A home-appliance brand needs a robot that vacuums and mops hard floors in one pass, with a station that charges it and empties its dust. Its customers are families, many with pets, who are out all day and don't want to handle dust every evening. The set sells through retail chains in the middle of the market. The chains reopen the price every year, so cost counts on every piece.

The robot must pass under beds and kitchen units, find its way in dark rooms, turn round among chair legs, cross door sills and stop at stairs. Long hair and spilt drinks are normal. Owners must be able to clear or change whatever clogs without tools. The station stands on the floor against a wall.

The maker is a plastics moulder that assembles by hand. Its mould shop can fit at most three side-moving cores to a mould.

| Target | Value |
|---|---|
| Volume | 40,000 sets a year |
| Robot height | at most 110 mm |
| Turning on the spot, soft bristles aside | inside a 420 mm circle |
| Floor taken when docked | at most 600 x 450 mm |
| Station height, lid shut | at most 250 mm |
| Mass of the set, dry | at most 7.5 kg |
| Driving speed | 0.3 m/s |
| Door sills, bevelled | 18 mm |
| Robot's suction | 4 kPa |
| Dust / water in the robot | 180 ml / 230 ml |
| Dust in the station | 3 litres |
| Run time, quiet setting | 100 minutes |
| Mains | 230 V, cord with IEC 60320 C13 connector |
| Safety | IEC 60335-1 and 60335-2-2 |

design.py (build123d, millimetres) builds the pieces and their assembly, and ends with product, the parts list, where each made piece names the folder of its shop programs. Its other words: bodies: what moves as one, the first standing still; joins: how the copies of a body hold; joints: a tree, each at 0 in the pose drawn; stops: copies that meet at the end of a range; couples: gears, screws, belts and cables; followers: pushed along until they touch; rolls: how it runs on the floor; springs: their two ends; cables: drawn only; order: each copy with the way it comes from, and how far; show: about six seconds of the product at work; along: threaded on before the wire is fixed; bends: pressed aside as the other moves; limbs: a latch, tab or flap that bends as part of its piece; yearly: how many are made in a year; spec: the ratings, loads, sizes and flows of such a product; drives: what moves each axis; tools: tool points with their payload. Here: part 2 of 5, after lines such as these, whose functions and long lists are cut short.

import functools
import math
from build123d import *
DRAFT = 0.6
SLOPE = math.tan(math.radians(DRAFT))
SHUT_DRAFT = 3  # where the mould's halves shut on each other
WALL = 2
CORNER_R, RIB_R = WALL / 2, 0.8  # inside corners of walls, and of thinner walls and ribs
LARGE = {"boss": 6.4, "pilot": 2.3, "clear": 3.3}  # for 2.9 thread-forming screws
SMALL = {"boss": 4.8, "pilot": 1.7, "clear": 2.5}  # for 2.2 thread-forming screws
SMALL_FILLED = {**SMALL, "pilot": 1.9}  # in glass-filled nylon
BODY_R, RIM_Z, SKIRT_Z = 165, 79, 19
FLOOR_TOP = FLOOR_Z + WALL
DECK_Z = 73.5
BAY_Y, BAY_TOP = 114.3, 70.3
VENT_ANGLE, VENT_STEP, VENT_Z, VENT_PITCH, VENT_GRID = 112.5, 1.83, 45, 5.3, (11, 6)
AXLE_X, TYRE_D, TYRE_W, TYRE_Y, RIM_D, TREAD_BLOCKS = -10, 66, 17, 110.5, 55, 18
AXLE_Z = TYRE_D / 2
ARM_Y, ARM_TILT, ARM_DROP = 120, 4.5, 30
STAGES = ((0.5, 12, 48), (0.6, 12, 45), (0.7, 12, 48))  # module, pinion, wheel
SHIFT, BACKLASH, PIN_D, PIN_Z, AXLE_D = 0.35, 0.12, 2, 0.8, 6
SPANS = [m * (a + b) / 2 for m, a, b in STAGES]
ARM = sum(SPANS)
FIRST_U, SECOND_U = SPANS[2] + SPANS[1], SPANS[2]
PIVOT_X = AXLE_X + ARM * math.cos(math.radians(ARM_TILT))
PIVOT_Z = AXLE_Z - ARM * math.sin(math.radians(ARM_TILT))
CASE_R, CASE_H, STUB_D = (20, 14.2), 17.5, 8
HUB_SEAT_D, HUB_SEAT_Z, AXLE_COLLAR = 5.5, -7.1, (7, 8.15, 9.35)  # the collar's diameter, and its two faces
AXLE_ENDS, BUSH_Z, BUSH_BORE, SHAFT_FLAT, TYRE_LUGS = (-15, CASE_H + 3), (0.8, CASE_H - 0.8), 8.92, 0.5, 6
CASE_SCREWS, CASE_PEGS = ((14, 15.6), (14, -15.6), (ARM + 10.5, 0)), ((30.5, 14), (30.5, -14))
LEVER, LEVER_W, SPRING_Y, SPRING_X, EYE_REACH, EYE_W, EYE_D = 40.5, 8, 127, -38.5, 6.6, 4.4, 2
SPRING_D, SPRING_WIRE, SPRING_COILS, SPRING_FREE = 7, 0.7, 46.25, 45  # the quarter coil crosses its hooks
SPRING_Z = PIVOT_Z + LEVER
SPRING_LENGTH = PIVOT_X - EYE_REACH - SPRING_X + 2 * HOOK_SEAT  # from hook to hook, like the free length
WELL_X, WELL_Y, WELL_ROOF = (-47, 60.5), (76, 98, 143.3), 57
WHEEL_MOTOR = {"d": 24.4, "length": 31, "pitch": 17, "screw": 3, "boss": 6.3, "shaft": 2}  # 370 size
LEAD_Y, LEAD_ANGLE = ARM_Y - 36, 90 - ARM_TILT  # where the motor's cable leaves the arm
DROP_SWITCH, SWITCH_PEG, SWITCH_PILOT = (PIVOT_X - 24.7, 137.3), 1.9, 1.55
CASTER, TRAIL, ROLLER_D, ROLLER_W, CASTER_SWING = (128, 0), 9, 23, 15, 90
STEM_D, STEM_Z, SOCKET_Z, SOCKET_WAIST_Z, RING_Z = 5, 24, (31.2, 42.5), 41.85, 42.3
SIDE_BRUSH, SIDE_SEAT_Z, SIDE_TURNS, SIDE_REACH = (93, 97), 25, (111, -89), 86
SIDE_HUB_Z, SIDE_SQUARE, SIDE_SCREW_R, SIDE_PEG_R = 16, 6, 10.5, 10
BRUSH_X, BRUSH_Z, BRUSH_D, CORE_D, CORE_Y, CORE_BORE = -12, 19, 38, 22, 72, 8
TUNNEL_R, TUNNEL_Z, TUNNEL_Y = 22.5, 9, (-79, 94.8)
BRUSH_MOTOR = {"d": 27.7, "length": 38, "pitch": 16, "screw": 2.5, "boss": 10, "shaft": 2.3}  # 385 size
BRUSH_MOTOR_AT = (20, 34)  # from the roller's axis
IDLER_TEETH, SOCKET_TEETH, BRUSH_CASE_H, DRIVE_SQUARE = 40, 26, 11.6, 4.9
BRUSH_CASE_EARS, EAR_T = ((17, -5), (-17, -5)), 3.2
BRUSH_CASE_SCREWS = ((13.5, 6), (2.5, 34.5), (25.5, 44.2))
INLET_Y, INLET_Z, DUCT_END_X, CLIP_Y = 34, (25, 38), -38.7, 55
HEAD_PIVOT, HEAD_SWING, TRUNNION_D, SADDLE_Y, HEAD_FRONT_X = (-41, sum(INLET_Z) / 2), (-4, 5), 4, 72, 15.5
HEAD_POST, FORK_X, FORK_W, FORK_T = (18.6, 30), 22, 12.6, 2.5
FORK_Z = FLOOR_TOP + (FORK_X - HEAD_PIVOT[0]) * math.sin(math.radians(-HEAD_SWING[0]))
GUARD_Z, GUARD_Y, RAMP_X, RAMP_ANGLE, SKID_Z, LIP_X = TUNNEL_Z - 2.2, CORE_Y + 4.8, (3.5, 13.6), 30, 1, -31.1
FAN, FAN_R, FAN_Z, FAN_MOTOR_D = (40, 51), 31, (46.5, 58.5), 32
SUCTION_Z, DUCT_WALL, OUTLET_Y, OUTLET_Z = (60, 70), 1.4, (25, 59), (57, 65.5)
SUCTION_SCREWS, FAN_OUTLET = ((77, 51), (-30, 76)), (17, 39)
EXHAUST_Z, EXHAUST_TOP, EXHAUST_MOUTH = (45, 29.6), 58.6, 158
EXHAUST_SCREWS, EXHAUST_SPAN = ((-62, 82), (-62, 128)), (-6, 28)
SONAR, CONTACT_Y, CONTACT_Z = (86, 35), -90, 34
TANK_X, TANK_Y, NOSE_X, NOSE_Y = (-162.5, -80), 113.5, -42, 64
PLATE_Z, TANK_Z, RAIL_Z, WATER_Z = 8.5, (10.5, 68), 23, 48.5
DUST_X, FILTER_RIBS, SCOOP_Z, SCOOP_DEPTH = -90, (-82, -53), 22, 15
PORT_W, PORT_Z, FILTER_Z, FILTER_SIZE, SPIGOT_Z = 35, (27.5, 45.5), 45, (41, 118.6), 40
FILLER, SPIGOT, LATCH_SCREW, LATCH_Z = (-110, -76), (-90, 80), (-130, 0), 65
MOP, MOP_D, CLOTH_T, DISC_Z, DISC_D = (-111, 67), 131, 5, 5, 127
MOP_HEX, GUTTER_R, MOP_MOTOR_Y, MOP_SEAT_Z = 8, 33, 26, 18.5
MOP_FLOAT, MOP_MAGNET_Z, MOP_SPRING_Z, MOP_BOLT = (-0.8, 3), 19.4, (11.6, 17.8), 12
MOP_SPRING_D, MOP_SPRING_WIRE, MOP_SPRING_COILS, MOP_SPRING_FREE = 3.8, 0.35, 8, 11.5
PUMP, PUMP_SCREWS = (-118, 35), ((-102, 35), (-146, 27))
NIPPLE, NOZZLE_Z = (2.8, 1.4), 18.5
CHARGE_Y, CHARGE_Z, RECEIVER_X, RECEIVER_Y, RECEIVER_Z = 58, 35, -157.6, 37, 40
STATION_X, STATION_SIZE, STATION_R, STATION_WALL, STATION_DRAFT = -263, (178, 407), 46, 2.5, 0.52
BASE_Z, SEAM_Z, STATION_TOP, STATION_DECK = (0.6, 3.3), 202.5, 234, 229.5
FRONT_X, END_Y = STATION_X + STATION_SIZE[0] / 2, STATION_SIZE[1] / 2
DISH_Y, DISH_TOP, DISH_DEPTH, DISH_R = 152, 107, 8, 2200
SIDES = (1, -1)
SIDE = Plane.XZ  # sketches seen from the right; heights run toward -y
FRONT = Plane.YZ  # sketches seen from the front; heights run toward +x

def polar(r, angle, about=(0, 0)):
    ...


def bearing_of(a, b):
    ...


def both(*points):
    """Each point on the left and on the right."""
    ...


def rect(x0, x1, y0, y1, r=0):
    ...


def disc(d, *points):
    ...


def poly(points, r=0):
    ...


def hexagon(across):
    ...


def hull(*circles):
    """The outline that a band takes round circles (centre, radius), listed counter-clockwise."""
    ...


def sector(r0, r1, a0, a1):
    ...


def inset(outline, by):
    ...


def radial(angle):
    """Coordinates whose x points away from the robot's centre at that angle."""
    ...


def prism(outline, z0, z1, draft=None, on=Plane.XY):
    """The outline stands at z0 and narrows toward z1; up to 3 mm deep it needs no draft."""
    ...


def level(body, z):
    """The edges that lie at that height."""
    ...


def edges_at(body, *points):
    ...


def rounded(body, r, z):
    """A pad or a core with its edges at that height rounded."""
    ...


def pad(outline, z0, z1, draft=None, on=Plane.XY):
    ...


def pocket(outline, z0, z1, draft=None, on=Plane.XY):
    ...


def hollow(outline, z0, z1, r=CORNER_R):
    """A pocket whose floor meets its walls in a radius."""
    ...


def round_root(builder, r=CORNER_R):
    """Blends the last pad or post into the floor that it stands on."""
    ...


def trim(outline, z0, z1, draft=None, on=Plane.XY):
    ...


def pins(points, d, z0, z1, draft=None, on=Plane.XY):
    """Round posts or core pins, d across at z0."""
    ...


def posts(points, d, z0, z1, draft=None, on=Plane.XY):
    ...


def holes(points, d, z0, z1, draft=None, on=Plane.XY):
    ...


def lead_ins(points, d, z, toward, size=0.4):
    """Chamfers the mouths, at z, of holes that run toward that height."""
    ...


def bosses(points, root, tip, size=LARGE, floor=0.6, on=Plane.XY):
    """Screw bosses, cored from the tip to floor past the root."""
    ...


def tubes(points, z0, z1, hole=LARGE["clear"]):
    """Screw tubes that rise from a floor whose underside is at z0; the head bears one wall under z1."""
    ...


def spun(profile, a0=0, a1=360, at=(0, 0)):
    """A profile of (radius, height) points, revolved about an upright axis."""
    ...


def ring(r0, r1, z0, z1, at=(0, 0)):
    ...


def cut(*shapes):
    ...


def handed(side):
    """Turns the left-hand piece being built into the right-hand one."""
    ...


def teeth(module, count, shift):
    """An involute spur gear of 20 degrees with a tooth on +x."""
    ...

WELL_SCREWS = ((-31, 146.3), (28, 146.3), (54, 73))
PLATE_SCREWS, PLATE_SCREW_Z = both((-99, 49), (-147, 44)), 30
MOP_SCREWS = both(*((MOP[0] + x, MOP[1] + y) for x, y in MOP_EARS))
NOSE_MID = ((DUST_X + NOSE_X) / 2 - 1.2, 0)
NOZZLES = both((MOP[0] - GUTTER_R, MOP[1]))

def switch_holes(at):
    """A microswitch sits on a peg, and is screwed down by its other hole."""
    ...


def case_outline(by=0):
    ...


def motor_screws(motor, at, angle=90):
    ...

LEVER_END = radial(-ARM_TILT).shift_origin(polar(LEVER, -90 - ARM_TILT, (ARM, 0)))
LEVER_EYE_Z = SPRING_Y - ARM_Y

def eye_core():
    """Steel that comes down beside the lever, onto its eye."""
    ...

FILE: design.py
def make_arm_cover(side=1):
    """Closes the gears in, and carries the outer pivot and the spring's lever with its eye. Its two pegs find the case before the gear pins reach their holes."""
    top, tip, eye, eye_z = CASE_H + WALL, polar(LEVER - 2, -90 - ARM_TILT, (ARM, 0)), LEVER_END, LEVER_EYE_Z
    with BuildPart() as cover:
        pad(case_outline(0.2), CASE_H, top)
        pad(hull(((ARM, 0), LEVER_W / 2), (tip, LEVER_W / 2)), CASE_H, top + 1)
        pad(rect(-LEVER_W / 2 - 0.5, 0, -EYE_W / 2 - 0.1, EYE_W / 2 + 0.1), CASE_H, top + 1, on=eye)
        pad(rect(-LEVER_W / 2 - 0.5, -0.6, -EYE_W / 2 - 0.1, EYE_W / 2 + 0.1), CASE_H, eye_z - 1, on=eye)
        cut(eye_core())
        pad(rect(-EYE_REACH - 2, -2, -EYE_W / 2, EYE_W / 2, 1), eye_z + 1, eye_z - 1, on=eye)
        holes([(EYE_D / 2 - EYE_REACH, 0)], EYE_D, eye_z + 1, eye_z - 1, on=eye)
        posts(CASE_PEGS, 2.6, CASE_H, CASE_H - 8)
        posts(CASE_PEGS, 2.4, CASE_H - 8, CASE_H - 9, 30)
        posts([(0, 0), (ARM, 0)], 12.6, top, top + 1)
        posts([(SECOND_U, 0), (FIRST_U, 0)], 5, top, top + 0.6)
        posts([(ARM, 0)], STUB_D, top + 1, top + 5)
        # a tube keeps the pinion on its shaft; the bush lies between a lip and the axle gear
        posts([(ARM, 0)], STUB_D - 0.6, CASE_H, 6.8)
        holes([(ARM, 0)], STUB_D - 3.5, 6.8, top + 3)
        posts([(0, 0)], 12.6, CASE_H, BUSH_Z[1])
        holes([(0, 0)], BUSH_BORE, BUSH_Z[1], BUSH_Z[1] + 3, 0)
        lead_ins([(0, 0)], BUSH_BORE, BUSH_Z[1], top)
        holes([(0, 0)], AXLE_D + 0.6, top + 1, top - 1)
        posts([(FIRST_U, 0)], 5, CASE_H, 11.4)
        posts([(SECOND_U, 0)], 5, CASE_H, 17.2)
        holes([(SECOND_U, 0), (FIRST_U, 0)], PIN_D + 0.04, 11.4, PIN_Z + 18.2, 0)
        lead_ins([(FIRST_U, 0)], PIN_D, 11.4, top, 0.5)
        lead_ins([(SECOND_U, 0)], PIN_D, 17.2, top, 0.5)
        holes(CASE_SCREWS, 4.6, top, top - 1)
        holes(CASE_SCREWS, SMALL["clear"], top - 1, CASE_H)
        handed(side)
    return cover.part


def cap_window():
    """The way out for the motor's cable; the motor's socket stands in it, and keys the cap."""
    return prism(rect(8.6, 16.5, -2.85, 2.85), -41, -31, SHUT_DRAFT)


def make_encoder_cap():
    """Grips the motor's tail, and is the arm's inner pivot."""
    with BuildPart() as cap:
        posts([(0, 0)], 2 * CASE_R[1], -25, -41)
        posts([(0, 0)], STUB_D, -41, -45)
        holes([(0, 0)], WHEEL_MOTOR["d"] + 0.02, -25, -31)
        lead_ins([(0, 0)], WHEEL_MOTOR["d"], -25, -31, 0.5)
        hollow(disc(WHEEL_MOTOR["d"] - 0.8), -31, -39.2)
        holes([(0, 0)], STUB_D - 3.6, -39.2, -43)
        cut(cap_window())
    return cap.part


def make_pinion(motor):
    (module, count, _), d = STAGES[0], motor["shaft"]
    with BuildPart() as pinion:
        pad(teeth(module, count, SHIFT), 2.3, 6.2, 0)
        pocket(disc(d - 0.03) & rect(-d, d / 2 - SHAFT_FLAT, -d, d), 2.3, 6.2, 0)
        lead_ins([(0, 0)], d, 2.3, 6.2, 0.3)
    return pinion.part


def make_motor_pinion():
    return make_pinion(WHEEL_MOTOR)


def make_brush_pinion():
    return make_pinion(BRUSH_MOTOR)


def make_first_gear():
    (module, _, count), (next_module, pinion, _) = STAGES[:2]
    with BuildPart() as gear:
        pad(teeth(module, count, -SHIFT), 2.5, 6, 0)
        pad(teeth(next_module, pinion, SHIFT), 6, 11.2, 0)
        cut(ring(4.6, 10, 2.5, 4))
        holes([(0, 0)], PIN_D + 0.2, 2.5, 11.2, 0)
        lead_ins([(0, 0)], PIN_D + 0.2, 2.5, 11.2, 0.3)
    return gear.part


def make_second_gear():
    (module, _, count), (next_module, pinion, _) = STAGES[1:]
    with BuildPart() as gear:
        pad(teeth(module, count, -SHIFT), 6.6, 11, 0)
        pad(teeth(next_module, pinion, SHIFT), 11, 17, 0)
        cut(ring(3, 11, 6.6, 9))
        holes([(0, 0)], PIN_D + 0.2, 6.6, 17, 0)
        lead_ins([(0, 0)], PIN_D + 0.2, 6.6, 17, 0.3)
    return gear.part


def make_axle_gear():
    module, _, count = STAGES[2]
    with BuildPart() as gear:
        pad(teeth(module, count, -SHIFT), 11.6, 17, 0)
        posts([(0, 0)], 10.2, 11.6, BUSH_Z[0] + 3.15)
        cut(ring(5, 13.6, 14, 17))
        holes([(0, 0)], 12, 17, BUSH_Z[1] - 0.15)
        holes([(0, 0)], AXLE_D - 0.08, AXLE_COLLAR[2], 17, 0)
        holes([(0, 0)], AXLE_COLLAR[0] + 0.4, BUSH_Z[0] + 3.15, AXLE_COLLAR[2])
        lead_ins([(0, 0)], AXLE_D - 0.08, AXLE_COLLAR[2], 17, 0.3)
    return gear.part


def axle_profile():
    r, seat, (z0, z1), (collar, low, high) = AXLE_D / 2, HUB_SEAT_D / 2, AXLE_ENDS, AXLE_COLLAR
    return [(0, z0), (seat - 0.4, z0), (seat, z0 + 0.4), (seat, HUB_SEAT_Z), (r, HUB_SEAT_Z + 0.5), (r, low), (collar / 2, low), (collar / 2, high), (r, high), (r, z1 - 0.4), (r - 0.4, z1), (0, z1)]


def make_axle():
    """The gear is pressed against its collar. The wheel's end is stepped down, so that its knurl passes the bush."""
    with BuildPart() as axle:
        add(spun(axle_profile()))
    return axle.part


def tyre_lugs(side, r):
    """Keys between rim and tyre, under the tread blocks; the two rows lock it sideways too."""
    angles = [360 * k / TYRE_LUGS + (side / 4 + 0.5) * 360 / TREAD_BLOCKS for k in range(TYRE_LUGS)]
    return [sector(r, RIM_D / 2 + 1.1, a - 2.5, a + 2.5) for a in angles]


def hub_bay():
    """The pocket between two of the hub's six ribs."""
    with BuildSketch() as bay:
        add(sector(5.2, RIM_D / 2 - 1.8, 0, 60))
        for angle in (0, 60):
            Rectangle(RIM_D, 1.3, angle, mode=Mode.SUBTRACT)
        fillet(bay.vertices(), CORNER_R + 0.2)
    return bay.sketch


def make_wheel_hub():
    half, bay = TYRE_W / 2, hub_bay()
    with BuildPart() as hub:
        for s in SIDES:
            posts([(0, 0)], RIM_D + 0.1, 0, s * half)
            cut(*(rounded(prism(bay, s * half, s * 1, on=radial(60 * k)), RIB_R, s * 1) for k in range(6)))
            add([prism(lug, 0, s * 6) for lug in tyre_lugs(s, RIM_D / 2 - 1)])
        holes([(0, 0)], AXLE_D + 0.3, half, 2.4)
        holes([(0, 0)], HUB_SEAT_D - 0.08, 2.4, -5.5, 0)
        lead_ins([(0, 0)], AXLE_D + 0.3, half, 0)
        lead_ins([(0, 0)], HUB_SEAT_D - 0.08, 2.4, 0, 0.3)
        holes([(0, 0)], AXLE_D - 2, -5.5, -half)
    return hub.part


def make_tyre():
    """Two staggered rows of blocks."""
    step, half = 360 / TREAD_BLOCKS, TYRE_W / 2
    with BuildPart() as tyre:
        add(ring(0.975 * RIM_D / 2, TYRE_D / 2, -half, half))
        chamfer(tyre.edges().filter_by(GeomType.CIRCLE).group_by(SortBy.RADIUS)[-1], 0.8)
        for s in SIDES:
            cut(*(prism(sector(TYRE_D / 2 - 2, TYRE_D, (k + s / 4) * step - 3.8, (k + s / 4) * step + 3.8), s * half, s * 0.5, 0) for k in range(TREAD_BLOCKS)))
            cut(*(prism(lug, s * half, 0, 0) for lug in tyre_lugs(s, RIM_D / 2 - 3)))
    return tyre.part


def well_body(by, z):
    """The wheel housing's outside, or with by its inside: motor hood, gear hood and fender."""
    (x0, x1), (y0, y1, y2) = WELL_X, WELL_Y
    outer = [(x1 - by, y2 - 2.5 - by / 2), (x1 - 2.5 - by / 2, y2 - by), (x0 + 2.5 + by / 2, y2 - by), (x0 + by, y2 - 2.5 - by / 2)]
    hoods = ((poly([(x0 + by, y1 + by), (25.5 + by, y1 + by), (25.5 + by, y0 + by), (x1 - by, y0 + by), *outer], 1.5), 46 - by),
             (poly([(x0 + by, ARM_Y - 2.9 + by), (x1 - by, ARM_Y - 2.9 + by), *outer], 1.5), WELL_ROOF - by))
    arch = prism(disc(TYRE_D + 8.6 - 2 * by, (AXLE_X, AXLE_Z)) & rect(x0, x1, 44 - by, DECK_Z), -90, -130, 0, SIDE)
    fender = arch & prism(rect(x0 + by, x1, y1 + by, ARM_Y + 2.4 - by), z, DECK_Z)
    with BuildPart() as body:
        for outline, roof in hoods:
            add(rounded(prism(outline, z, roof), CORNER_R, roof))
        add(fender.fillet(CORNER_R, fender.edges().filter_by(GeomType.ELLIPSE)))
    return body.part


def eye_window(side=1):
    """A core pin that forms the underside of the spring's eye."""
    return prism(rect(SPRING_X - 4.8, SPRING_X + 2.9, side * (SPRING_Y - EYE_W / 2 - 0.8), side * (SPRING_Y + EYE_W / 2 + 0.8)), WELL_ROOF - WALL, SPRING_Z - 1, SHUT_DRAFT)


def pivot_gaps():
    """Notches that fit over the chassis's saddles, and end in the upper halves of the pivot bearings."""
    gap = prism(rect(PIVOT_X - 7.15, PIVOT_X + 7.15, 70, 150), FLOOR_TOP, PIVOT_Z, SHUT_DRAFT) + pins([(PIVOT_X, PIVOT_Z)], STUB_D + 0.25, -72, -148, 0, SIDE)
    return [gap & prism(rect(PIVOT_X - 8, PIVOT_X + 8, y, y + 4.5), FLOOR_TOP, PIVOT_Z + 5, SHUT_DRAFT) for y in (75.3, 139.5)]


def make_wheel_housing(side=1):
    lever_end = (WELL_ROOF - PIVOT_Z) * math.tan(math.radians(ARM_DROP)) + LEVER_W / 2 / math.cos(math.radians(ARM_DROP))
    with BuildPart() as housing:
        add(well_body(0, FLOOR_TOP))
        fillet(edges_at(housing, (AXLE_X, ARM_Y + 2, WELL_ROOF), (PIVOT_X, ARM_Y - 2.6, 46)), RIB_R)
        posts(WELL_SCREWS, 7.2, FLOOR_TOP, 33)
        cut(well_body(WALL, FLOOR_TOP))
        holes(WELL_SCREWS, LARGE["pilot"], FLOOR_TOP, 33)
        cut(*pivot_gaps())
        # the rib is the arm's upper stop, the slot's end its lower one
        pad(rect(AXLE_X - 1, AXLE_X + 1, ARM_Y + 0.8, 136), WELL_ROOF - WALL, AXLE_Z + CASE_R[0])
        pocket(rect(PIVOT_X - lever_end, PIVOT_X + 4.6, 137, 140.9), WELL_ROOF, WELL_ROOF - WALL - CORNER_R)
        pocket(rect(PIVOT_X - EYE_REACH - 3, PIVOT_X + 4.6, SPRING_Y - 3.5, 138), WELL_ROOF, WELL_ROOF - WALL)
        pocket(rect(PIVOT_X - 11, PIVOT_X + 5, LEAD_Y - 2.8, LEAD_Y + 2.8, 2), 46, 46 - WALL)
        # the spring's eye, on a post of U section
        pad(rect(SPRING_X - 6.6, SPRING_X + 5.5, SPRING_Y - 5.9, SPRING_Y + 5.9), WELL_ROOF, SPRING_Z + 1)
        pocket(rect(SPRING_X - 4, SPRING_X + 9, SPRING_Y - 4.2, SPRING_Y + 4.2), SPRING_Z + 1, WELL_ROOF)
        pad(rect(SPRING_X - 5.5, SPRING_X + 2, SPRING_Y - EYE_W / 2, SPRING_Y + EYE_W / 2, 1), SPRING_Z - 1, SPRING_Z + 1)
        holes([(SPRING_X - EYE_D / 2, SPRING_Y)], EYE_D, SPRING_Z - 1, SPRING_Z + 1)
        cut(eye_window())
        peg, screw = switch_holes(DROP_SWITCH)
        posts([peg], SWITCH_PEG, WELL_ROOF, WELL_ROOF + 3)
        posts([screw], SMALL["boss"], WELL_ROOF - WALL, WELL_ROOF - 4.5)
        holes([screw], SWITCH_PILOT, WELL_ROOF, WELL_ROOF - 4.5)
        handed(side)
    return housing.part


def make_wheel_spring():
    """0.21 N/mm, and 8.7 N with its initial tension: 6.6 N at the tyre, against 7.5 N of the dry robot's weight on each arm, so the arms stay on their stops."""
    with BuildPart() as spring:
        add(ring(SPRING_D / 2 - SPRING_WIRE, SPRING_D / 2, 0, SPRING_LENGTH))
    return spring.part


# ---------------------------------------------------------------- robot: caster, built trailing toward +x

def make_caster_fork():
    top, half = STEM_Z + WALL, ROLLER_W / 2 + 0.3
    with BuildPart() as fork:
        for by, low, mode in ((0, 8, Mode.ADD), (WALL, 10, Mode.SUBTRACT)):
            with BuildPart(mode=Mode.PRIVATE) as bowl:
                posts([(TRAIL / 2, 0)], 38 - 2 * by, top, 18)
                for z, x, d in ((18, TRAIL / 2, 38 - 16 * SLOPE), (low, TRAIL - by * 0.45, 29 + by * 0.9)):
                    with BuildSketch(Plane.XY.offset(z)):
                        add(disc(d - 2 * by, (x, 0)))
                loft()
                if by:
                    pocket(rect(TRAIL - 14.5, TRAIL + 16, -half - WALL - 0.2, half + WALL + 0.2), 8, top)
            add(bowl.part, mode=mode)
        hollow(hull(((TRAIL - 4.6, 0), half + 0.1), ((TRAIL + 4.6, 0), half + 0.1)), 8, STEM_Z)
        hollow(rect(TRAIL - 11.2, TRAIL + 11.2, -half - 0.1, half + 0.1, 2), 8, STEM_Z)
        # the cheeks bear on the roller's rim, and stand clear of the gate on its hub
        pocket(rect(TRAIL - 3.6, TRAIL + 3.6, -half - 0.6, half + 0.6), 8, ROLLER_D / 2 + 3.6)
        holes([(0, 0)], 7.6, 8, STEM_Z)
        posts([(0, 0)], 9.2, top, SOCKET_Z[0] - 0.1)
        round_root(fork, RIB_R)
        holes([(0, 0)], STEM_D - 0.04, STEM_Z, SOCKET_Z[0], 0)
        holes([(TRAIL, ROLLER_D / 2)], 2.96, -20, 20, 0, SIDE)
    return fork.part


def make_caster_roller():
    r, half = ROLLER_D / 2, ROLLER_W / 2
    with BuildPart() as roller:
        Sphere(r)
        trim(disc(2 * ROLLER_D), -half, half, 0)
        for s in SIDES:
            cut(spun([(3.2, s * half), (r - 4.3, s * half), (r - 4.4, s * 1), (3.3, s * 1)]))
        holes([(0, 0)], 3.2, -half, half, 0)
    return roller.part


STEM_GROOVE, STEM_NECK, STEM_TOP = (RING_Z - 0.4, RING_Z + 0.25), 4, RING_Z + 2.7
STEM_PROFILE = [(0, STEM_Z - 1.2), (3.2, STEM_Z - 1.2), (3.5, STEM_Z - 0.9), (3.5, STEM_Z), (STEM_D / 2, STEM_Z), (STEM_D / 2, STEM_TOP - 0.4), (STEM_D / 2 - 0.4, STEM_TOP), (0, STEM_TOP)]


def make_caster_stem():
    """A wire ring in its groove springs out above the socket's waist, so that the caster pulls out for cleaning."""
    with BuildPart() as stem:
        add(spun(STEM_PROFILE))
        cut(ring(STEM_NECK / 2, 3, *STEM_GROOVE))
    return stem.part


# ---------------------------------------------------------------- robot: side brushes

def hub_windows():
    """Core pins that form the undersides of the barbs."""
    return [prism(rect(s * (SIDE_SQUARE / 2 - 1.4), s * (SIDE_SQUARE / 2 + 0.7), -2.4, 2.4), SIDE_HUB_Z - 3.2, SIDE_HUB_Z + 7, SHUT_DRAFT) for s in SIDES]

def make_side_brush_hub():
    """Two walls drive it, two barbed arms snap into the shaft's notches. The arms rise from a well, and their ramps let go at a pull."""
    z, half, well = SIDE_HUB_Z, SIDE_SQUARE / 2, SIDE_HUB_Z - 1.8
    with BuildPart() as hub:
        posts([(0, 0)], 29, z + WALL, z - 3.2)
        holes([(0, 0)], 25.8, z - 3.2, z)
        for k in range(3):
            pocket(rect(11, 16, -2.7, 2.7), z - 3.2, z, on=radial(120 * k))
            posts([polar(SIDE_PEG_R, 120 * k)], 2.05, z, z - 3)
        posts([(0, 0)], 14.4, z, z - 3.2)
        pocket(rect(-half - 2.6, half + 2.6, -half - 0.1, half + 0.1, 0.8), z + WALL, well)
        posts([(0, 0)], 2.4, well, z + WALL - 0.1)
        for s in SIDES:
            pad(rect(-half, half, s * (half + 0.1), s * (half + 1.9)), z + WALL, z + 7)
            pad(rect(s * (half + 0.05), s * (half + 1.7), -1.8, 1.8), well, z + 8.5)
        cut(*hub_windows())
        for s in SIDES:
            pad(poly([(s * (half + 0.4), z + 6.35), (s * (half - 0.45), z + 7), (s * (half - 0.45), z + 7.4), (s * (half + 0.4), z + 8.5)]), -1.2, 1.2, 0, SIDE)
    return hub.part


def make_bristle_arm():
    """A nylon tuft in a rubber sleeve with an eye."""
    z = SIDE_HUB_Z
    rows = ((17, z - 2.2, 4.6, 3.6), (26, 10, 4.8, 4.2), (37, 6, 5.2, 4.4), (52, 3.8, 6.5, 4.6), (70, 3.2, 8.5, 5.2), (SIDE_REACH, 3.1, 10.5, 6))  # radius, height, width, depth
    with BuildPart() as arm:
        for r, height, width, depth in rows:
            with BuildSketch(FRONT.offset(r)):
                with Locations((0, height)):
                    RectangleRounded(width, depth, 1.6)
        loft()
        pad(hull(((SIDE_PEG_R, 0), 2.5), ((16.5, 0), 2.2)), z, z - 3)
        holes([(SIDE_PEG_R, 0)], 2.1, z, z - 3)
    return arm.part


# ---------------------------------------------------------------- robot: main brush
# The gearbox and the roller are built about the roller's axis, with z pointing to the right.

BRUSH_LINE = bearing_of((0, 0), BRUSH_MOTOR_AT)
BRUSH_FIRST = polar(-SPANS[0], BRUSH_LINE, BRUSH_MOTOR_AT)
_reach, _near, _far = math.hypot(*BRUSH_FIRST), STAGES[1][0] * (SOCKET_TEETH + IDLER_TEETH) / 2, STAGES[1][0] * (IDLER_TEETH + STAGES[1][1]) / 2
BRUSH_IDLER = polar(_near, BRUSH_LINE + math.degrees(math.acos((_reach ** 2 + _near ** 2 - _far ** 2) / (2 * _reach * _near))))


def tunnel_arch(r):
    return prism(hull(((BRUSH_X, BRUSH_Z), r), ((BRUSH_X, BRUSH_Z - 30), r)), -120, 120, 0, SIDE)


def brush_outlet():
    return prism(rect(-INLET_Y, INLET_Y, *INLET_Z, 2), DUCT_END_X, BRUSH_X - 8, on=FRONT)


def under_ramp(up, y0, y1):
    """What lies under the guard's ramp, or under a slope that much higher."""
    x0, x1 = RAMP_X[0] - up / 4, RAMP_X[1] + up
    return prism(poly([(x0, 0), (x1, 0), (x1, GUARD_Z + up + (x1 - x0) * math.tan(math.radians(RAMP_ANGLE))), (x0, GUARD_Z + up)]), -y0, -y1, 0, SIDE)


def ear_cores():
    """The slide's pins: pilot holes for the gearbox, and a pocket over each."""
    face = -TUNNEL_Y[0]
    return [*pins([(BRUSH_X + x, BRUSH_Z + z) for x, z in BRUSH_CASE_EARS], LARGE["pilot"], face + 1, face - 7, 0.52, SIDE),
            *(prism(rect(BRUSH_X + x - 1.6, BRUSH_X + x + 1.6, BRUSH_Z + z + 3.2, BRUSH_Z + 10.5, 1), face + 1, face - 4.7, on=SIDE) for x, z in BRUSH_CASE_EARS)]


def trunnion_core(side):
    """Steel that rises under a trunnion, and forms the cheek beside it."""
    x, z = HEAD_PIVOT
    return prism(rect(x - 2.9, x + 2.9, side * (SADDLE_Y - 2), side * (SADDLE_Y + 6)), FLOOR_TOP, z, SHUT_DRAFT)


def make_brush_housing():
    """Floats on two trunnions, level with the middle of its outlet, so that the seal there is only rocked. The fork in front plays between the chassis and a washer."""
    x0, x1, (y0, y1) = BRUSH_X - TUNNEL_R, BRUSH_X + TUNNEL_R, TUNNEL_Y
    with BuildPart() as housing:
        pad(rect(x0, x1, y0 - 2, y1), FLOOR_TOP, 45)
        add(tunnel_arch(TUNNEL_R + 0.5), mode=Mode.INTERSECT)
        pad(rect(x0, x1, y0 - 2, y1), FLOOR_TOP, TUNNEL_Z)
        pocket(rect(-60, 40, y0 - 9, y0), 0, 50, 0)
        pad(rect(DUCT_END_X, BRUSH_X - 8, -INLET_Y - WALL, INLET_Y + WALL), FLOOR_TOP, INLET_Z[1] + WALL)
        for s in SIDES:
            pad(rect(HEAD_PIVOT[0] - 3, BRUSH_X - 12, s * (SADDLE_Y - 3.2), s * (SADDLE_Y - 0.6)), FLOOR_TOP, HEAD_PIVOT[1] + 3)
            cheek = poly([(s * (SADDLE_Y - back), z) for back, z in ((1, FLOOR_TOP), (0.3, FLOOR_TOP), (0.15, HEAD_PIVOT[1]), (1, HEAD_PIVOT[1]))])
            add(prism(cheek, HEAD_PIVOT[0] - 3, HEAD_PIVOT[0] + 3, 0, FRONT) & trunnion_core(s))
            posts([HEAD_PIVOT], TRUNNION_D, -s * (SADDLE_Y - 1), -s * (SADDLE_Y + 5), 0, SIDE)
            pad(rect(x0 - 1.1, x1 + 1.1, s * CLIP_Y - 5, s * CLIP_Y + 5), FLOOR_TOP, FLOOR_TOP - 2.5)
        pad(rect(BRUSH_X + 15, FORK_X, HEAD_POST[1] - FORK_W / 2, HEAD_POST[1] + FORK_W / 2), FORK_Z, FORK_Z + FORK_T)
        pad(rect(BRUSH_X + 15, x1 + 0.6, HEAD_POST[1] - FORK_W / 2, HEAD_POST[1] + FORK_W / 2), FORK_Z, FLOOR_TOP, 0)
        pocket(rect(HEAD_POST[0] - 4, FORK_X + 4, HEAD_POST[1] - 3.2, HEAD_POST[1] + 3.2, 2), FORK_Z, FORK_Z + FORK_T)
        # the tunnel, with a cradle across it for the bearing cap, and a block for each of the gearbox's screws
        with BuildPart(mode=Mode.PRIVATE) as tunnel:
            for span in ((y0 + WALL, 83.1), (84.9, y1 - 1.9)):
                room = prism(rect(x0 + 1.9, x1 - 1.9, *span), TUNNEL_Z, 45) & tunnel_arch(TUNNEL_R - 1.5)
                add(room.fillet(CORNER_R, room.edges().filter_by(lambda edge: edge.center().Z > TUNNEL_Z + 1 and edge.bounding_box().size.Y < 1)))
            pad(rect(x0 + 1.9, x1 - 1.9, 81, 87), TUNNEL_Z, 12, DRAFT)
            pad(rect(BRUSH_X - 7.4, BRUSH_X + 7.4, 81, 87), 12, BRUSH_Z + 7.1)
            for s in SIDES:
                pocket(rect(BRUSH_X + s * 13.5, BRUSH_X + s * 30, y0, -CORE_Y - 0.3), 41, BRUSH_Z + BRUSH_CASE_EARS[0][1] - 3.2)
        cut(tunnel.part, brush_outlet(), under_ramp(TUNNEL_Z - GUARD_Z, -120, 120), *ear_cores())
        pocket(hull(((BRUSH_X, BRUSH_Z), 5.6), ((BRUSH_X, 0), 6)), -y0 + 1, -y0 - 3, 0, SIDE)
    return housing.part


def guard_windows():
    """Core pins that form the undersides of the barbs."""
    span = GUARD_Z, FLOOR_TOP + 0.85
    return [prism(rect(BRUSH_X + s * (TUNNEL_R - 0.8), BRUSH_X + s * (TUNNEL_R + 4), y - 2.5, y + 2.5), *span, SHUT_DRAFT) & prism(rect(BRUSH_X, BRUSH_X + s * (TUNNEL_R + 1.55), y - 4, y + 4), *span)
            for s in SIDES for y in (CLIP_Y, -CLIP_Y)]


def make_brush_guard():
    """The ramp lifts the head over sills. 
    Skids and scraper lip shut three sides of the opening. Its four barbs are ramped both ways, so that it pulls off by hand."""
    z0, z1, x0, x1 = GUARD_Z, GUARD_Z + WALL, BRUSH_X - TUNNEL_R, BRUSH_X + TUNNEL_R
    (foot, tip), rise = RAMP_X, math.tan(math.radians(RAMP_ANGLE))
    with BuildPart() as guard:
        pad(poly([(x0 - 3.6, z0), (foot, z0), (tip, z0 + (tip - foot) * rise), (tip, z1 + (tip - foot + 0.5) * rise), (foot - 0.5, z1), (x0 - 3.6, z1)]), -TUNNEL_Y[0] - 0.5, -TUNNEL_Y[1], 0, SIDE)
        pocket(rect(LIP_X + 1.6, BRUSH_X + 17.5, -GUARD_Y, GUARD_Y, 2), z0, z1 + 3, 0)
        pad(rect(LIP_X, LIP_X + 1.6, -GUARD_Y - 1.6, GUARD_Y + 1.6), z0, z0 - 3)
        skid = prism(poly([(LIP_X, z0), (LIP_X, z0 - 3), (LIP_X + 4, SKID_Z), (foot - (z0 - SKID_Z) / rise, SKID_Z), (foot, z0)]), -120, 120, 0, SIDE)
        for s in SIDES:
            add(prism(rect(x0, x1, s * GUARD_Y, s * (GUARD_Y + 1.6)), z0, 0) & skid)
        pad(rect(BRUSH_X - 6.5, BRUSH_X + 6.5, 80, 82), z1, BRUSH_Z - 7.05)
        pad(rect(BRUSH_X - 6.5, BRUSH_X + 6.5, 86.1, 88.3), z1, BRUSH_Z + 3)
        for s in SIDES:
            face = BRUSH_X + s * (TUNNEL_R + 1.2)
            for y in (CLIP_Y, -CLIP_Y):
                pad(rect(face, face + s * 1.6, y - 4.5, y + 4.5), z1 + 4 * (s > 0), FLOOR_TOP + 3.6)
        cut(*guard_windows())
        for s in SIDES:
            face = BRUSH_X + s * (TUNNEL_R + 1.2)
            barb = poly([(face + s * out, FLOOR_TOP + up) for out, up in ((0.5, -0.55), (-0.8, 0.85), (-0.8, 1.35), (0.5, 3.6))])
            for y in (CLIP_Y, -CLIP_Y):
                pad(barb, -y - 1.5, -y + 1.5, 0, SIDE)
    return guard.part


def make_scraper_lip():
    """Reaches the floor behind the roller, and keeps what the brush throws back."""
    return flat_piece(2 * GUARD_Y + 3, GUARD_Z, 1, r=1)


def brush_case_outline(by=0):
    return hull(((0, 0), 12.5 - by), (BRUSH_FIRST, 15.1 - by), (BRUSH_MOTOR_AT, 15.3 - by), (BRUSH_IDLER, 15.2 - by))


def make_brush_gear_case():
    with BuildPart() as case:
        pad(brush_case_outline(), 0, BRUSH_CASE_H)
        for ear in BRUSH_CASE_EARS:
            pad(hull((ear, 3.7), ((0, 0), 9)), 0, EAR_T)
        holes(BRUSH_CASE_EARS, LARGE["clear"], EAR_T, 0)
        hollow(brush_case_outline(1.7), BRUSH_CASE_H, WALL, RIB_R)
        holes([BRUSH_MOTOR_AT], BRUSH_MOTOR["boss"] + 0.1, 0, WALL)
        holes(motor_screws(BRUSH_MOTOR, BRUSH_MOTOR_AT, BRUSH_LINE + 90), 2.8, 0, WALL)
        posts([(0, 0)], 16.6, WALL, 3)
        holes([(0, 0)], BUSH_BORE + 4, 0, 3)
        lead_ins([(0, 0)], BUSH_BORE + 4, 3, 0)
        posts([BRUSH_IDLER], 5, WALL, 6.4)
        posts([BRUSH_FIRST], 5, WALL, 2.3)
        holes([BRUSH_IDLER, BRUSH_FIRST], PIN_D + 0.04, 6.4, PIN_Z, 0)
        lead_ins([BRUSH_IDLER], PIN_D, 6.4, 0)
        lead_ins([BRUSH_FIRST], PIN_D, 2.3, 0, 0.3)
        bosses(BRUSH_CASE_SCREWS, WALL, BRUSH_CASE_H, SMALL_FILLED)
    return case.part


def make_brush_gear_cover():
    z = BRUSH_CASE_H
    with BuildPart() as cover:
        pad(brush_case_outline(0.12), z, z + WALL)
        posts([(0, 0)], 12.6, z + WALL, z + 3.9)
        holes([(0, 0)], BUSH_BORE, z, z + 3, 0)
        lead_ins([(0, 0)], BUSH_BORE, z, z + 3)
        holes([(0, 0)], AXLE_D + 0.6, z + 3.9, z + 3)
        posts([BRUSH_MOTOR_AT], 3.6, z, 6.8)
        posts([BRUSH_IDLER, BRUSH_FIRST], 5, z, 11.4)
        posts([BRUSH_IDLER, BRUSH_FIRST], 5, z + WALL, z + WALL + 0.6)
        holes([BRUSH_IDLER, BRUSH_FIRST], PIN_D + 0.04, 11.4, PIN_Z + 12.2)
        lead_ins([BRUSH_IDLER, BRUSH_FIRST], PIN_D, 11.4, z + 3)
        holes(BRUSH_CASE_SCREWS, SMALL["clear"], z, z + WALL)
    return cover.part


def make_idler_gear():
    with BuildPart() as gear:
        pad(teeth(STAGES[1][0], IDLER_TEETH, -SHIFT), 6.6, 11.2, 0)
        cut(ring(3, 9.4, 8.6, 11.2))
        holes([(0, 0)], PIN_D + 0.2, 6.6, 11.2, 0)
        lead_ins([(0, 0)], PIN_D + 0.2, 6.6, 11.2, 0.3)
    return gear.part


def make_socket_gear():
    half = DRIVE_SQUARE / 2 + 0.15
    with BuildPart() as gear:
        pad(teeth(STAGES[1][0], SOCKET_TEETH, SHIFT), 7.2, 11, 0)
        posts([(0, 0)], 11.4, 7.2, 3.15)
        posts([(0, 0)], 9.85, 3.15, -1.8, 0)
        posts([(0, 0)], 8, 11, BRUSH_CASE_H - 0.15)
        posts([(0, 0)], AXLE_D - 0.15, BRUSH_CASE_H - 0.15, BRUSH_CASE_H + 2.8)
        pocket(rect(-half, half, -half, half), -1.8, 9.2)
        holes([(0, 0)], 2.4, BRUSH_CASE_H + 2.8, 9.2)
    return gear.part


def roller_section():
    """Four slots for blades and bristles, round a square bore."""
    with BuildSketch() as section:
        Circle(CORE_D / 2)
        Rectangle(CORE_BORE, CORE_BORE, mode=Mode.SUBTRACT)
        with PolarLocations(CORE_D / 2, 4):
            Rectangle(8, 2.05, mode=Mode.SUBTRACT)
    return section.sketch


def make_roller_core():
    with BuildPart() as core:
        extrude(roller_section(), CORE_Y, both=True)
    return core.part


def make_roller_plug(drive):
    """Cemented into the core: one ends in the drive square, the other carries the bearing's pin."""
    half = CORE_BORE / 2 - 0.03
    with BuildPart() as plug:
        posts([(0, 0)], CORE_D + 4, CORE_Y, CORE_Y + 3)
        pad(rect(-half, half, -half, half), CORE_Y, CORE_Y - 10)
        posts([(0, 0)], 8.3, CORE_Y + 3, CORE_Y + 4.5)
        holes([(0, 0)], 4.6, CORE_Y - 10, CORE_Y)
        if drive:
            pad(rect(-DRIVE_SQUARE / 2, DRIVE_SQUARE / 2, -DRIVE_SQUARE / 2, DRIVE_SQUARE / 2), CORE_Y + 3, CORE_Y + 11)
            holes([(0, 0)], 2, CORE_Y + 11, CORE_Y)
        else:
            posts([(0, 0)], 5.1, CORE_Y + 3, CORE_Y + 7)
            holes([(0, 0)], 3.05, CORE_Y + 7, CORE_Y, 0)
    return plug.part


def make_drive_plug():
    return make_roller_plug(True)


def make_idler_plug():
    return make_roller_plug(False)


def make_bearing_cap():
    with BuildPart() as cap:
        pad(rect(-7.05, 7.05, -7.05, 7.05, 2), 77, 86)
        holes([(0, 0)], 10.15, 77, 83, 0.52)
        holes([(0, 0)], 8, 83, 84.4)
    return cap.part


def make_roller_blade():
    with BuildPart() as blade:
        pad(rect(-CORE_Y, CORE_Y, CORE_D / 2 - 4, BRUSH_D / 2, 0.8), 0, 2, 0)
    return blade.part


def make_bristle_strip():
    with BuildPart() as strip:
        pad(rect(-CORE_Y, CORE_Y, CORE_D / 2 - 4, CORE_D / 2), 0, 2, 0)
        posts([(5.6 * k, 1) for k in range(-12, 13)], 2, -CORE_D / 2, -BRUSH_D / 2, -4, SIDE)
    return strip.part


def make_hair_felt():
    with BuildPart() as felt:
        add(ring(4, CORE_D / 2 + 1.5, 0, 1.5))
    return felt.part


# ---------------------------------------------------------------- robot: air ducts

def suction_outline(by=0):
    x = DUCT_END_X + 3
    return hull((FAN, 17 - by), ((x, OUTLET_Y[1] + 0.5), 3 - by), ((x, OUTLET_Y[0] - 0.5), 3 - by))


def suction_floor(up):
    low = OUTLET_Z[0] - 1.6 + up
    return prism(poly([(90, SUCTION_Z[0] + up), (6, SUCTION_Z[0] + up), (-22, low), (-50, low), (-50, 80), (90, 80)]), -90, 0, 0, SIDE)


def suction_window():
    return prism(rect(OUTLET_Y[0] + 0.5, OUTLET_Y[1] - 0.5, *OUTLET_Z, 1), DUCT_END_X - 20, DUCT_END_X + 2, 0, FRONT)


def make_suction_duct():
    z0, z1 = SUCTION_Z
    with BuildPart() as duct:
        pad(suction_outline(), z0, z1)
        add(prism(suction_outline(), z0, z0 - 6) & suction_floor(0))
        for screw, root in zip(SUCTION_SCREWS, (FAN, (-24, 54))):
            pad(hull((screw, 4.5), (root, 7)), z0, z0 + WALL)
        for z in (z1, OUTLET_Z[0] - 4.5):
            pad(rect(DUCT_END_X - 0.8, DUCT_END_X + 1.8, OUTLET_Y[0] - 4.5, OUTLET_Y[1] + 4.5), z0, z)
        cut(prism(suction_outline(DUCT_WALL), z1, z0 - 6) & suction_floor(DUCT_WALL))
        holes([FAN], 24, z0, z0 + WALL)
        holes(SUCTION_SCREWS, LARGE["clear"], z0, z0 + WALL)
        cut(suction_window())
    return duct.part


def make_suction_duct_lid():
    z = SUCTION_Z[1]
    with BuildPart() as lid:
        pad(suction_outline(0.12), z, z + DUCT_WALL)
        pad(suction_outline(DUCT_WALL + 0.15), z, z - 1)
        pocket(suction_outline(DUCT_WALL + 1.2), z - 1, z)
    return lid.part


def exhaust_outline(by=0):
    mouth = [polar(t, VENT_ANGLE + 90, polar(r, VENT_ANGLE)) for t, r in (
        (EXHAUST_SPAN[0], EXHAUST_MOUTH - 9), (EXHAUST_SPAN[0], EXHAUST_MOUTH + 4), (EXHAUST_SPAN[1], EXHAUST_MOUTH + 4), (EXHAUST_SPAN[1], EXHAUST_MOUTH - 14))]
    plan = poly([(12, 66.3), (12, FAN[1] + FAN_OUTLET[1] + 1.7), (-44.7, FAN[1] + FAN_OUTLET[1] + 1.7), (-49, 96), (-49, 138), *mouth, (-75.5, 120), (-75.5, 80), (-62, 66.3)])
    return inset(plan, by) if by else plan


def exhaust_body(by):
    """The duct's outside, or with by its passage; the floor drops toward the grille."""
    high, low = (z + by for z in EXHAUST_Z)
    with BuildPart() as body:
        pad(exhaust_outline(by), EXHAUST_TOP, low)
        trim(poly([(60, high), (98, high), (120, low), (170, low), (170, 70), (60, 70)]), -100, 20, 0, FRONT)
    return body.part


def exhaust_ends(z0=EXHAUST_Z[1] - 1, z1=EXHAUST_TOP, draft=SHUT_DRAFT):
    back = (z1 - z0) * math.tan(math.radians(draft))
    return prism(rect(2.3 - back, 30, 50, 100), z0, z1, draft), prism(rect(EXHAUST_MOUTH + 0.5 - back, 190, -60, 60), z0, z1, draft, radial(VENT_ANGLE))


def make_exhaust_duct():
    with BuildPart() as duct:
        add(exhaust_body(0))
        cut(exhaust_body(DUCT_WALL), *exhaust_ends())
        for screw, z in zip(EXHAUST_SCREWS, EXHAUST_Z):
            bosses([screw], z, FLOOR_TOP, floor=0.3)
    return duct.part


def make_exhaust_duct_lid():
    with BuildPart() as lid:
        pad(exhaust_outline(), EXHAUST_TOP, EXHAUST_TOP + DUCT_WALL)
        pad(exhaust_outline(DUCT_WALL + 0.15), EXHAUST_TOP, EXHAUST_TOP - 1)
        pocket(exhaust_outline(DUCT_WALL + 1.2), EXHAUST_TOP - 1, EXHAUST_TOP)
        pocket(rect(-3, 30, 50, 100), EXHAUST_TOP - 1, EXHAUST_TOP)
        cut(*exhaust_ends(EXHAUST_TOP - 2, EXHAUST_TOP + 2, 0))
        posts(SUCTION_SCREWS[1:], 6, EXHAUST_TOP, SUCTION_Z[0] - 9.6)
        holes(SUCTION_SCREWS[1:], LARGE["pilot"], SUCTION_Z[0], SUCTION_Z[0] - 8.2, 0.52)
    return lid.part


def make_fan_mount():
    z = FAN_Z[0]
    with BuildPart() as mount:
        add(spun([(FAN_MOTOR_D / 2 - 0.4, z), (24, z), (24, z - 3), (19.3, z - 3), (19.3, z - 11), (FAN_MOTOR_D / 2 - 0.4, z - 11)]))
    return mount.part


def flat_piece(width, height, thickness, window=None, r=2):
    """A pad, flap or frame that is cut from sheet."""
    with BuildPart() as sheet:
        with BuildSketch():
            RectangleRounded(width, height, r)
            if window:
                RectangleRounded(*window, max(r - 2, 1), mode=Mode.SUBTRACT)
        extrude(amount=thickness)
    return sheet.part


def make_fan_gasket():
    with BuildPart() as gasket:
        add(ring(12, 16.5, 0, 2.2))
    return gasket.part


def make_inlet_seal():
    return flat_piece(2 * INLET_Y + 10, INLET_Z[1] - INLET_Z[0] + 10, 5, (2 * INLET_Y, INLET_Z[1] - INLET_Z[0]))


def make_outlet_seal():
    return flat_piece(42, 16.5, 4, (OUTLET_Y[1] - OUTLET_Y[0], OUTLET_Z[1] - OUTLET_Z[0]))


def make_battery_pad():
    """On the door: it holds the pack up against the well's roof and the socket's pins."""
    return flat_piece(22, 40, 4)


# ---------------------------------------------------------------- robot: tank and mops

def tank_outline(by=0):
    with BuildSketch() as plan:
        Circle(BODY_R - by)
        add(rect(TANK_X[0] + by, TANK_X[1] - by, by - TANK_Y, TANK_Y - by), mode=Mode.INTERSECT)
    return plan.sketch


def bay_outline(by, r=0):
    """The tank's outline, less the dust chamber."""
    with BuildSketch() as plan:
        add(tank_outline(by))
        add(rect(DUST_X - 0.1 - by, 0, WALL - NOSE_Y - by, NOSE_Y - WALL + by), mode=Mode.SUBTRACT)
        if r:
            fillet(plan.vertices(), r)
    return plan.sketch


def nipples(points, root, tip):
    """Hose nipples that pass through a wall whose far face is at root."""
    way = math.copysign(1, tip - root)
    posts(points, 4.6, root + way * WALL, tip - way * 3.5)
    posts(points, NIPPLE[0] + 0.3, tip - way * 3.5, tip)
    holes(points, 2.2, root, tip - way * 4.7)
    holes(points, 1.2, tip - way * 4.7, tip)


def tank_windows():
    """What the front and the rear slide form."""
    front = [rect(-INLET_Y, INLET_Y, *INLET_Z, 1), rect(*OUTLET_Y, *OUTLET_Z, 1)]
    return ([*(prism(window, NOSE_X + 30, NOSE_X - 3.2, 0, FRONT) for window in front),
             prism(rect(CONTACT_Y - 12.1, CONTACT_Y + 12.1, CONTACT_Z - 4.1, CONTACT_Z + 4.1), NOSE_X + 30, TANK_X[1] - 3, 0, FRONT)],
            [prism(rect(-PORT_W / 2 - 0.3, PORT_W / 2 + 0.3, PORT_Z[0] - 0.3, PORT_Z[1] + 0.3, 3), TANK_X[0] - 30, DUST_X + 2, 0.52, FRONT),
             *pins([(s * CHARGE_Y, CHARGE_Z) for s in SIDES], 3.4, TANK_X[0] - 30, -150, 0, FRONT),
             *pins([(s * RECEIVER_Y, RECEIVER_Z) for s in SIDES], 5.05, TANK_X[0] - 30, RECEIVER_X + 1, 0, FRONT)])


def make_tank():
    """180 ml of dust in the nose, 230 ml of water over the drive bay, and the emptying tunnel through it."""
    (x0, x1), (z0, z1) = TANK_X, TANK_Z
    with BuildPart() as tank:
        with BuildSketch() as plan:
            add([tank_outline(), rect(x1 - 4, NOSE_X, -NOSE_Y, NOSE_Y, 1)])
            fillet([plan.vertices().sort_by_distance((x1, s * NOSE_Y))[0] for s in SIDES], CORNER_R)
        pad(plan.sketch, RAIL_Z, z1)
        pad(plan.sketch, RAIL_Z, z0)
        for s in SIDES:
            pad(rect(-108, x1 - 1, s * (TANK_Y - 1), s * 117), FLOOR_TOP, RAIL_Z + 1)
            pad(rect(x1 - 1, NOSE_X - 4, s * (NOSE_Y - 1), s * 67.2), FLOOR_TOP, RAIL_Z + 1)
        hollow(rect(DUST_X - 0.2, NOSE_X - 2.2, 2.2 - NOSE_Y, NOSE_Y - 2.2, 1.8), z1, z0 + WALL)
        for x in FILTER_RIBS:
            for s in SIDES:
                pad(rect(x - 0.9, x + 0.9, s * 56, s * (NOSE_Y - 1.5)), z0 + WALL, FILTER_Z)
        # water chamber, and the dry pocket of the latch
        with BuildSketch() as water:
            add(tank_outline(2.2))
            add([rect(-170, LATCH_SCREW[0] + 9, -13, 13), rect(DUST_X - 2.2, 0, -NOSE_Y - 0.2, NOSE_Y + 0.2)], mode=Mode.SUBTRACT)
            fillet(water.vertices(), 1.5)
        hollow(water.sketch, z1, WATER_Z)
        hollow(rect(x0 + 2.2, LATCH_SCREW[0] + 7, -11, 11, 1.5), z1, WATER_Z)
        pocket(rect(x0 - 2, x0 + 5, -11, 11), z1, LATCH_Z - 2.8)
        bosses([LATCH_SCREW], WATER_Z, LATCH_Z, floor=0)
        # drive bay
        bay = prism(bay_outline(1.9, 1.5), z0, WATER_Z - WALL) - prism(rect(-170, x1, -PORT_W / 2 - 2, PORT_W / 2 + 2), WATER_Z, PORT_Z[0] - 1.6)
        tunnel_ends = bay.edges().filter_by(lambda edge: abs(edge.center().Y) < PORT_W and edge.center().Z > RAIL_Z and edge.bounding_box().size.X < 1)
        cut(bay.fillet(CORNER_R, level(bay, WATER_Z - WALL) + tunnel_ends))
        bosses(PLATE_SCREWS, WATER_Z - WALL, PLATE_SCREW_Z, floor=0)
        nipples([SPIGOT], WATER_Z, SPIGOT_Z)
        cut(*sum(tank_windows(), []))
    return tank.part


def make_tank_lid():
    z = TANK_Z[1]
    with BuildPart() as lid:
        with BuildSketch() as plan:
            add(tank_outline(0.5))
            add([rect(-170, LATCH_SCREW[0] + 7, -11, 11), rect(DUST_X - 1.1, 0, 0.9 - NOSE_Y, NOSE_Y - 0.9)], mode=Mode.SUBTRACT)
        pad(plan.sketch, z, z + WALL)
        for s in SIDES:
            pad(rect(-108, TANK_X[1] - 4, s * (TANK_Y - 3.8), s * (TANK_Y - 2.4)), z, z - 2.5)
            pad(rect(TANK_X[1] - 3.8, TANK_X[1] - 2.4, s * (NOSE_Y + 4), s * 100), z, z - 2.5)
        # the filler's recess, with room for a fingertip
        finger = (FILLER[0], FILLER[1] + 11)
        pad(hull((FILLER, 11), (finger, 8)), z, z - 3.5)
        pocket(hull((FILLER, 9), (finger, 6)), z + WALL, z - 1.5)
        holes([FILLER], 12, z - 1.5, z - 3.5)
    return lid.part


def make_filler_plug():
    """Its bead catches under the lid, and its pinhole lets air in as the pump draws."""
    z = TANK_Z[1] - 1.5
    with BuildPart() as plug:
        add(spun([(0.4, z + 3), (8.6, z + 3), (8.6, z), (6.35, z), (6.35, z - 2), (6.8, z - 2.6), (6.8, z - 3.4), (5.5, z - 5.5), (4, z - 5.5), (4, z + 1), (0.4, z + 1)]))
    return plug.part


def make_filter_hatch():
    """Its skirt carries a seal, its four legs hold the filter down on the ribs, and a lip lifts it."""
    z, (w, h) = TANK_Z[1], FILTER_SIZE
    skirt = rect(NOSE_MID[0] - w / 2 - 0.1, NOSE_MID[0] + w / 2 + 0.1, -h / 2 - 0.1, h / 2 + 0.1, 1)
    with BuildPart() as hatch:
        pad(rect(DUST_X - 0.9, NOSE_X - 0.5, 1.1 - NOSE_Y, NOSE_Y - 1.1, 1), z, z + WALL)
        pad(rect(NOSE_X - 3, NOSE_X + 2, -40, -10, 1), z, z + WALL)
        pad(skirt, z, z - 3)
        pocket(inset(skirt, 1.8), z - 3, z)
        for x in FILTER_RIBS:
            for s in SIDES:
                pad(rect(x - 3, x + 3, s * 57.6, s * 59.2), z, FILTER_Z + 11)
    return hatch.part


def make_prefilter():
    return flat_piece(*(size + 5.4 for size in FILTER_SIZE), 3, r=2)


def make_filter_seal():
    """Round the filter's frame, and round the hatch's skirt."""
    return flat_piece(*(size + 6.6 for size in FILTER_SIZE), 3, FILTER_SIZE, 3)


def make_inlet_flap():
    return flat_piece(2 * INLET_Y + 6, INLET_Z[1] - INLET_Z[0] + 6, 1)


def make_port_flap():
    return flat_piece(PORT_W + 5, 26, 1)


def make_flap_plate():
    """Stiffens the port's flap below its hinge, and spans the port, so that the robot's own suction can't draw the flap in."""
    return flat_piece(PORT_W + 4, 20, 1)


def scoop_body(by=0):
    r, top = RIB_R + 1.6 - by, SCOOP_DEPTH - by
    return rounded(prism(rect(by - PORT_W / 2 - 2, PORT_W / 2 + 2 - by, -6, FILTER_Z - SCOOP_Z - by, r + 0.4), 0, top), r, top)


def scoop_mouth():
    return prism(rect(-PORT_W, PORT_W, 0, PORT_W), 0, SCOOP_DEPTH + 1, SHUT_DRAFT)


def make_scoop():
    """Hoods the tunnel's inner end, so that the station draws from the dust chamber's floor."""
    with BuildPart() as scoop:
        add(scoop_body())
        cut(scoop_body(1.6))
        add(scoop_mouth(), mode=Mode.INTERSECT)
    return scoop.part


def make_tank_latch():
    x, z = TANK_X[0], LATCH_Z
    with BuildPart() as latch:
        pad(rect(x - 4, LATCH_SCREW[0] + 5, -10.5, 10.5, 2), z, z + WALL)
        pad(rect(x - 4, x - 2, -8.5, 8.5), z, z - 6)
        pad(rect(x, x + 1.8, -8, 8), z + WALL, BAY_TOP + 1.8)
        for y in (-5, 5):
            pad(poly([(x + 1, z + WALL), (x + 12, z + WALL), (x + 1.8, BAY_TOP + 1.8), (x + 1, BAY_TOP + 1.8)]), y - 0.7, y + 0.7, 0, SIDE)
        holes([LATCH_SCREW], LARGE["clear"], z, z + WALL)
    return latch.part


def make_mop_plate():
    z = TANK_Z[0]
    with BuildPart() as plate:
        pad(tank_outline(0.15), PLATE_Z, z)
        pad(bay_outline(2.9), z, z + 3)
        pocket(bay_outline(4.2), z + 3, z)
        posts(both(MOP), 22, z, z + 3.2)
        holes(both(MOP), 17.8, z + 3.2, z, 0)
        holes(both(MOP), 13, PLATE_Z, z)
        bosses(MOP_SCREWS + list(PUMP_SCREWS), z, MOP_SEAT_Z)
        tubes(PLATE_SCREWS, PLATE_Z, PLATE_SCREW_Z)
        nipples(NOZZLES, PLATE_Z, NOZZLE_Z)
    return plate.part


def make_bay_seal():
    """Round the mop plate's lip, squeezed a fifth by the tank's wall."""
    z = TANK_Z[0]
    with BuildPart() as seal:
        pad(bay_outline(1.65, 1.5), z, z + 2.6)
        pocket(bay_outline(2.9), z, z + 2.6)
    return seal.part


def make_mop_disc():
    """The gutter spreads the water through six holes. The hexagon drives it and slides in the spindle; inside lie the spring and, under a web, the nut that ends its drop."""
    z, r = DISC_Z, DISC_D / 2
    with BuildPart() as mop:
        with BuildSketch(SIDE):
            with BuildLine():
                Polyline((r, z + 0.6), (r, z), (0, z), (0, z + 2.6), (GUTTER_R - 4, z + 2.6), (GUTTER_R - 3, z + 1.3), (GUTTER_R + 3, z + 1.3), (GUTTER_R + 4, z + 2.6), (r - 10, z + 2.6))
                TangentArc((r - 10, z + 2.6), (r, z + 0.6), tangent=(1, 0))
            make_face()
        revolve(axis=Axis.Z)
        top, web = MOP_SPRING_Z[1] - 0.4, MOP_SPRING_Z[1] - MOP_BOLT + 1.6 + MOP_FLOAT[1]
        pad(hexagon(MOP_HEX), z + 2.6, top - 0.6)
        pad(hexagon(MOP_HEX - 0.2), top - 0.6, top, 35)
        holes([(0, 0)], MOP_SPRING_D + 0.7, top, MOP_SPRING_Z[0])
        pocket(hexagon(4.3), z, web)
        holes([(0, 0)], 2.3, MOP_SPRING_Z[0], web)
        holes([polar(GUTTER_R, 60 * k) for k in range(6)], 3, z, z + 2)
    return mop.part


def make_mop_spring():
    """0.4 N/mm: with the disc's own weight it holds the cloth down with 2.6 N, and still with 1.4 N in a 3 mm dip."""
    with BuildPart() as spring:
        add(ring(MOP_SPRING_D / 2 - MOP_SPRING_WIRE, MOP_SPRING_D / 2, 0, MOP_SPRING_Z[1] - MOP_SPRING_Z[0]))
    return spring.part

def make_mop_cloth():
    """The hooks of the ring sink 1 mm into it."""
    with BuildPart() as cloth:
        add(ring(10, MOP_D / 2, 0, CLOTH_T))
    return cloth.part


def make_charging_plate():
    return flat_piece(14, 12, 0.4)


# ---------------------------------------------------------------- station

def station_outline(by=0):
    return rect(FRONT_X - STATION_SIZE[0] + by, FRONT_X - by, by - END_Y, END_Y - by, STATION_R - by)


def station_body(by=0):
    """The station's skin from the seam down, or with by what lies that far inside."""
    return prism(station_outline(by), SEAM_Z, BASE_Z[0], STATION_DRAFT)


def station_lean(z):
    return (SEAM_Z - z) * math.tan(math.radians(STATION_DRAFT))


def dish(by=0):
    """The hollow in the front that the robot backs into."""
    x = FRONT_X - 1 - DISH_DEPTH - by
    return prism(disc(2 * DISH_R, (x + DISH_R, 0)), -20, 130, 0) & prism(rect(-DISH_Y - by, DISH_Y + by, -30, DISH_TOP + by, 14 + by), FRONT_X + 2, x - 1, 2, FRONT)
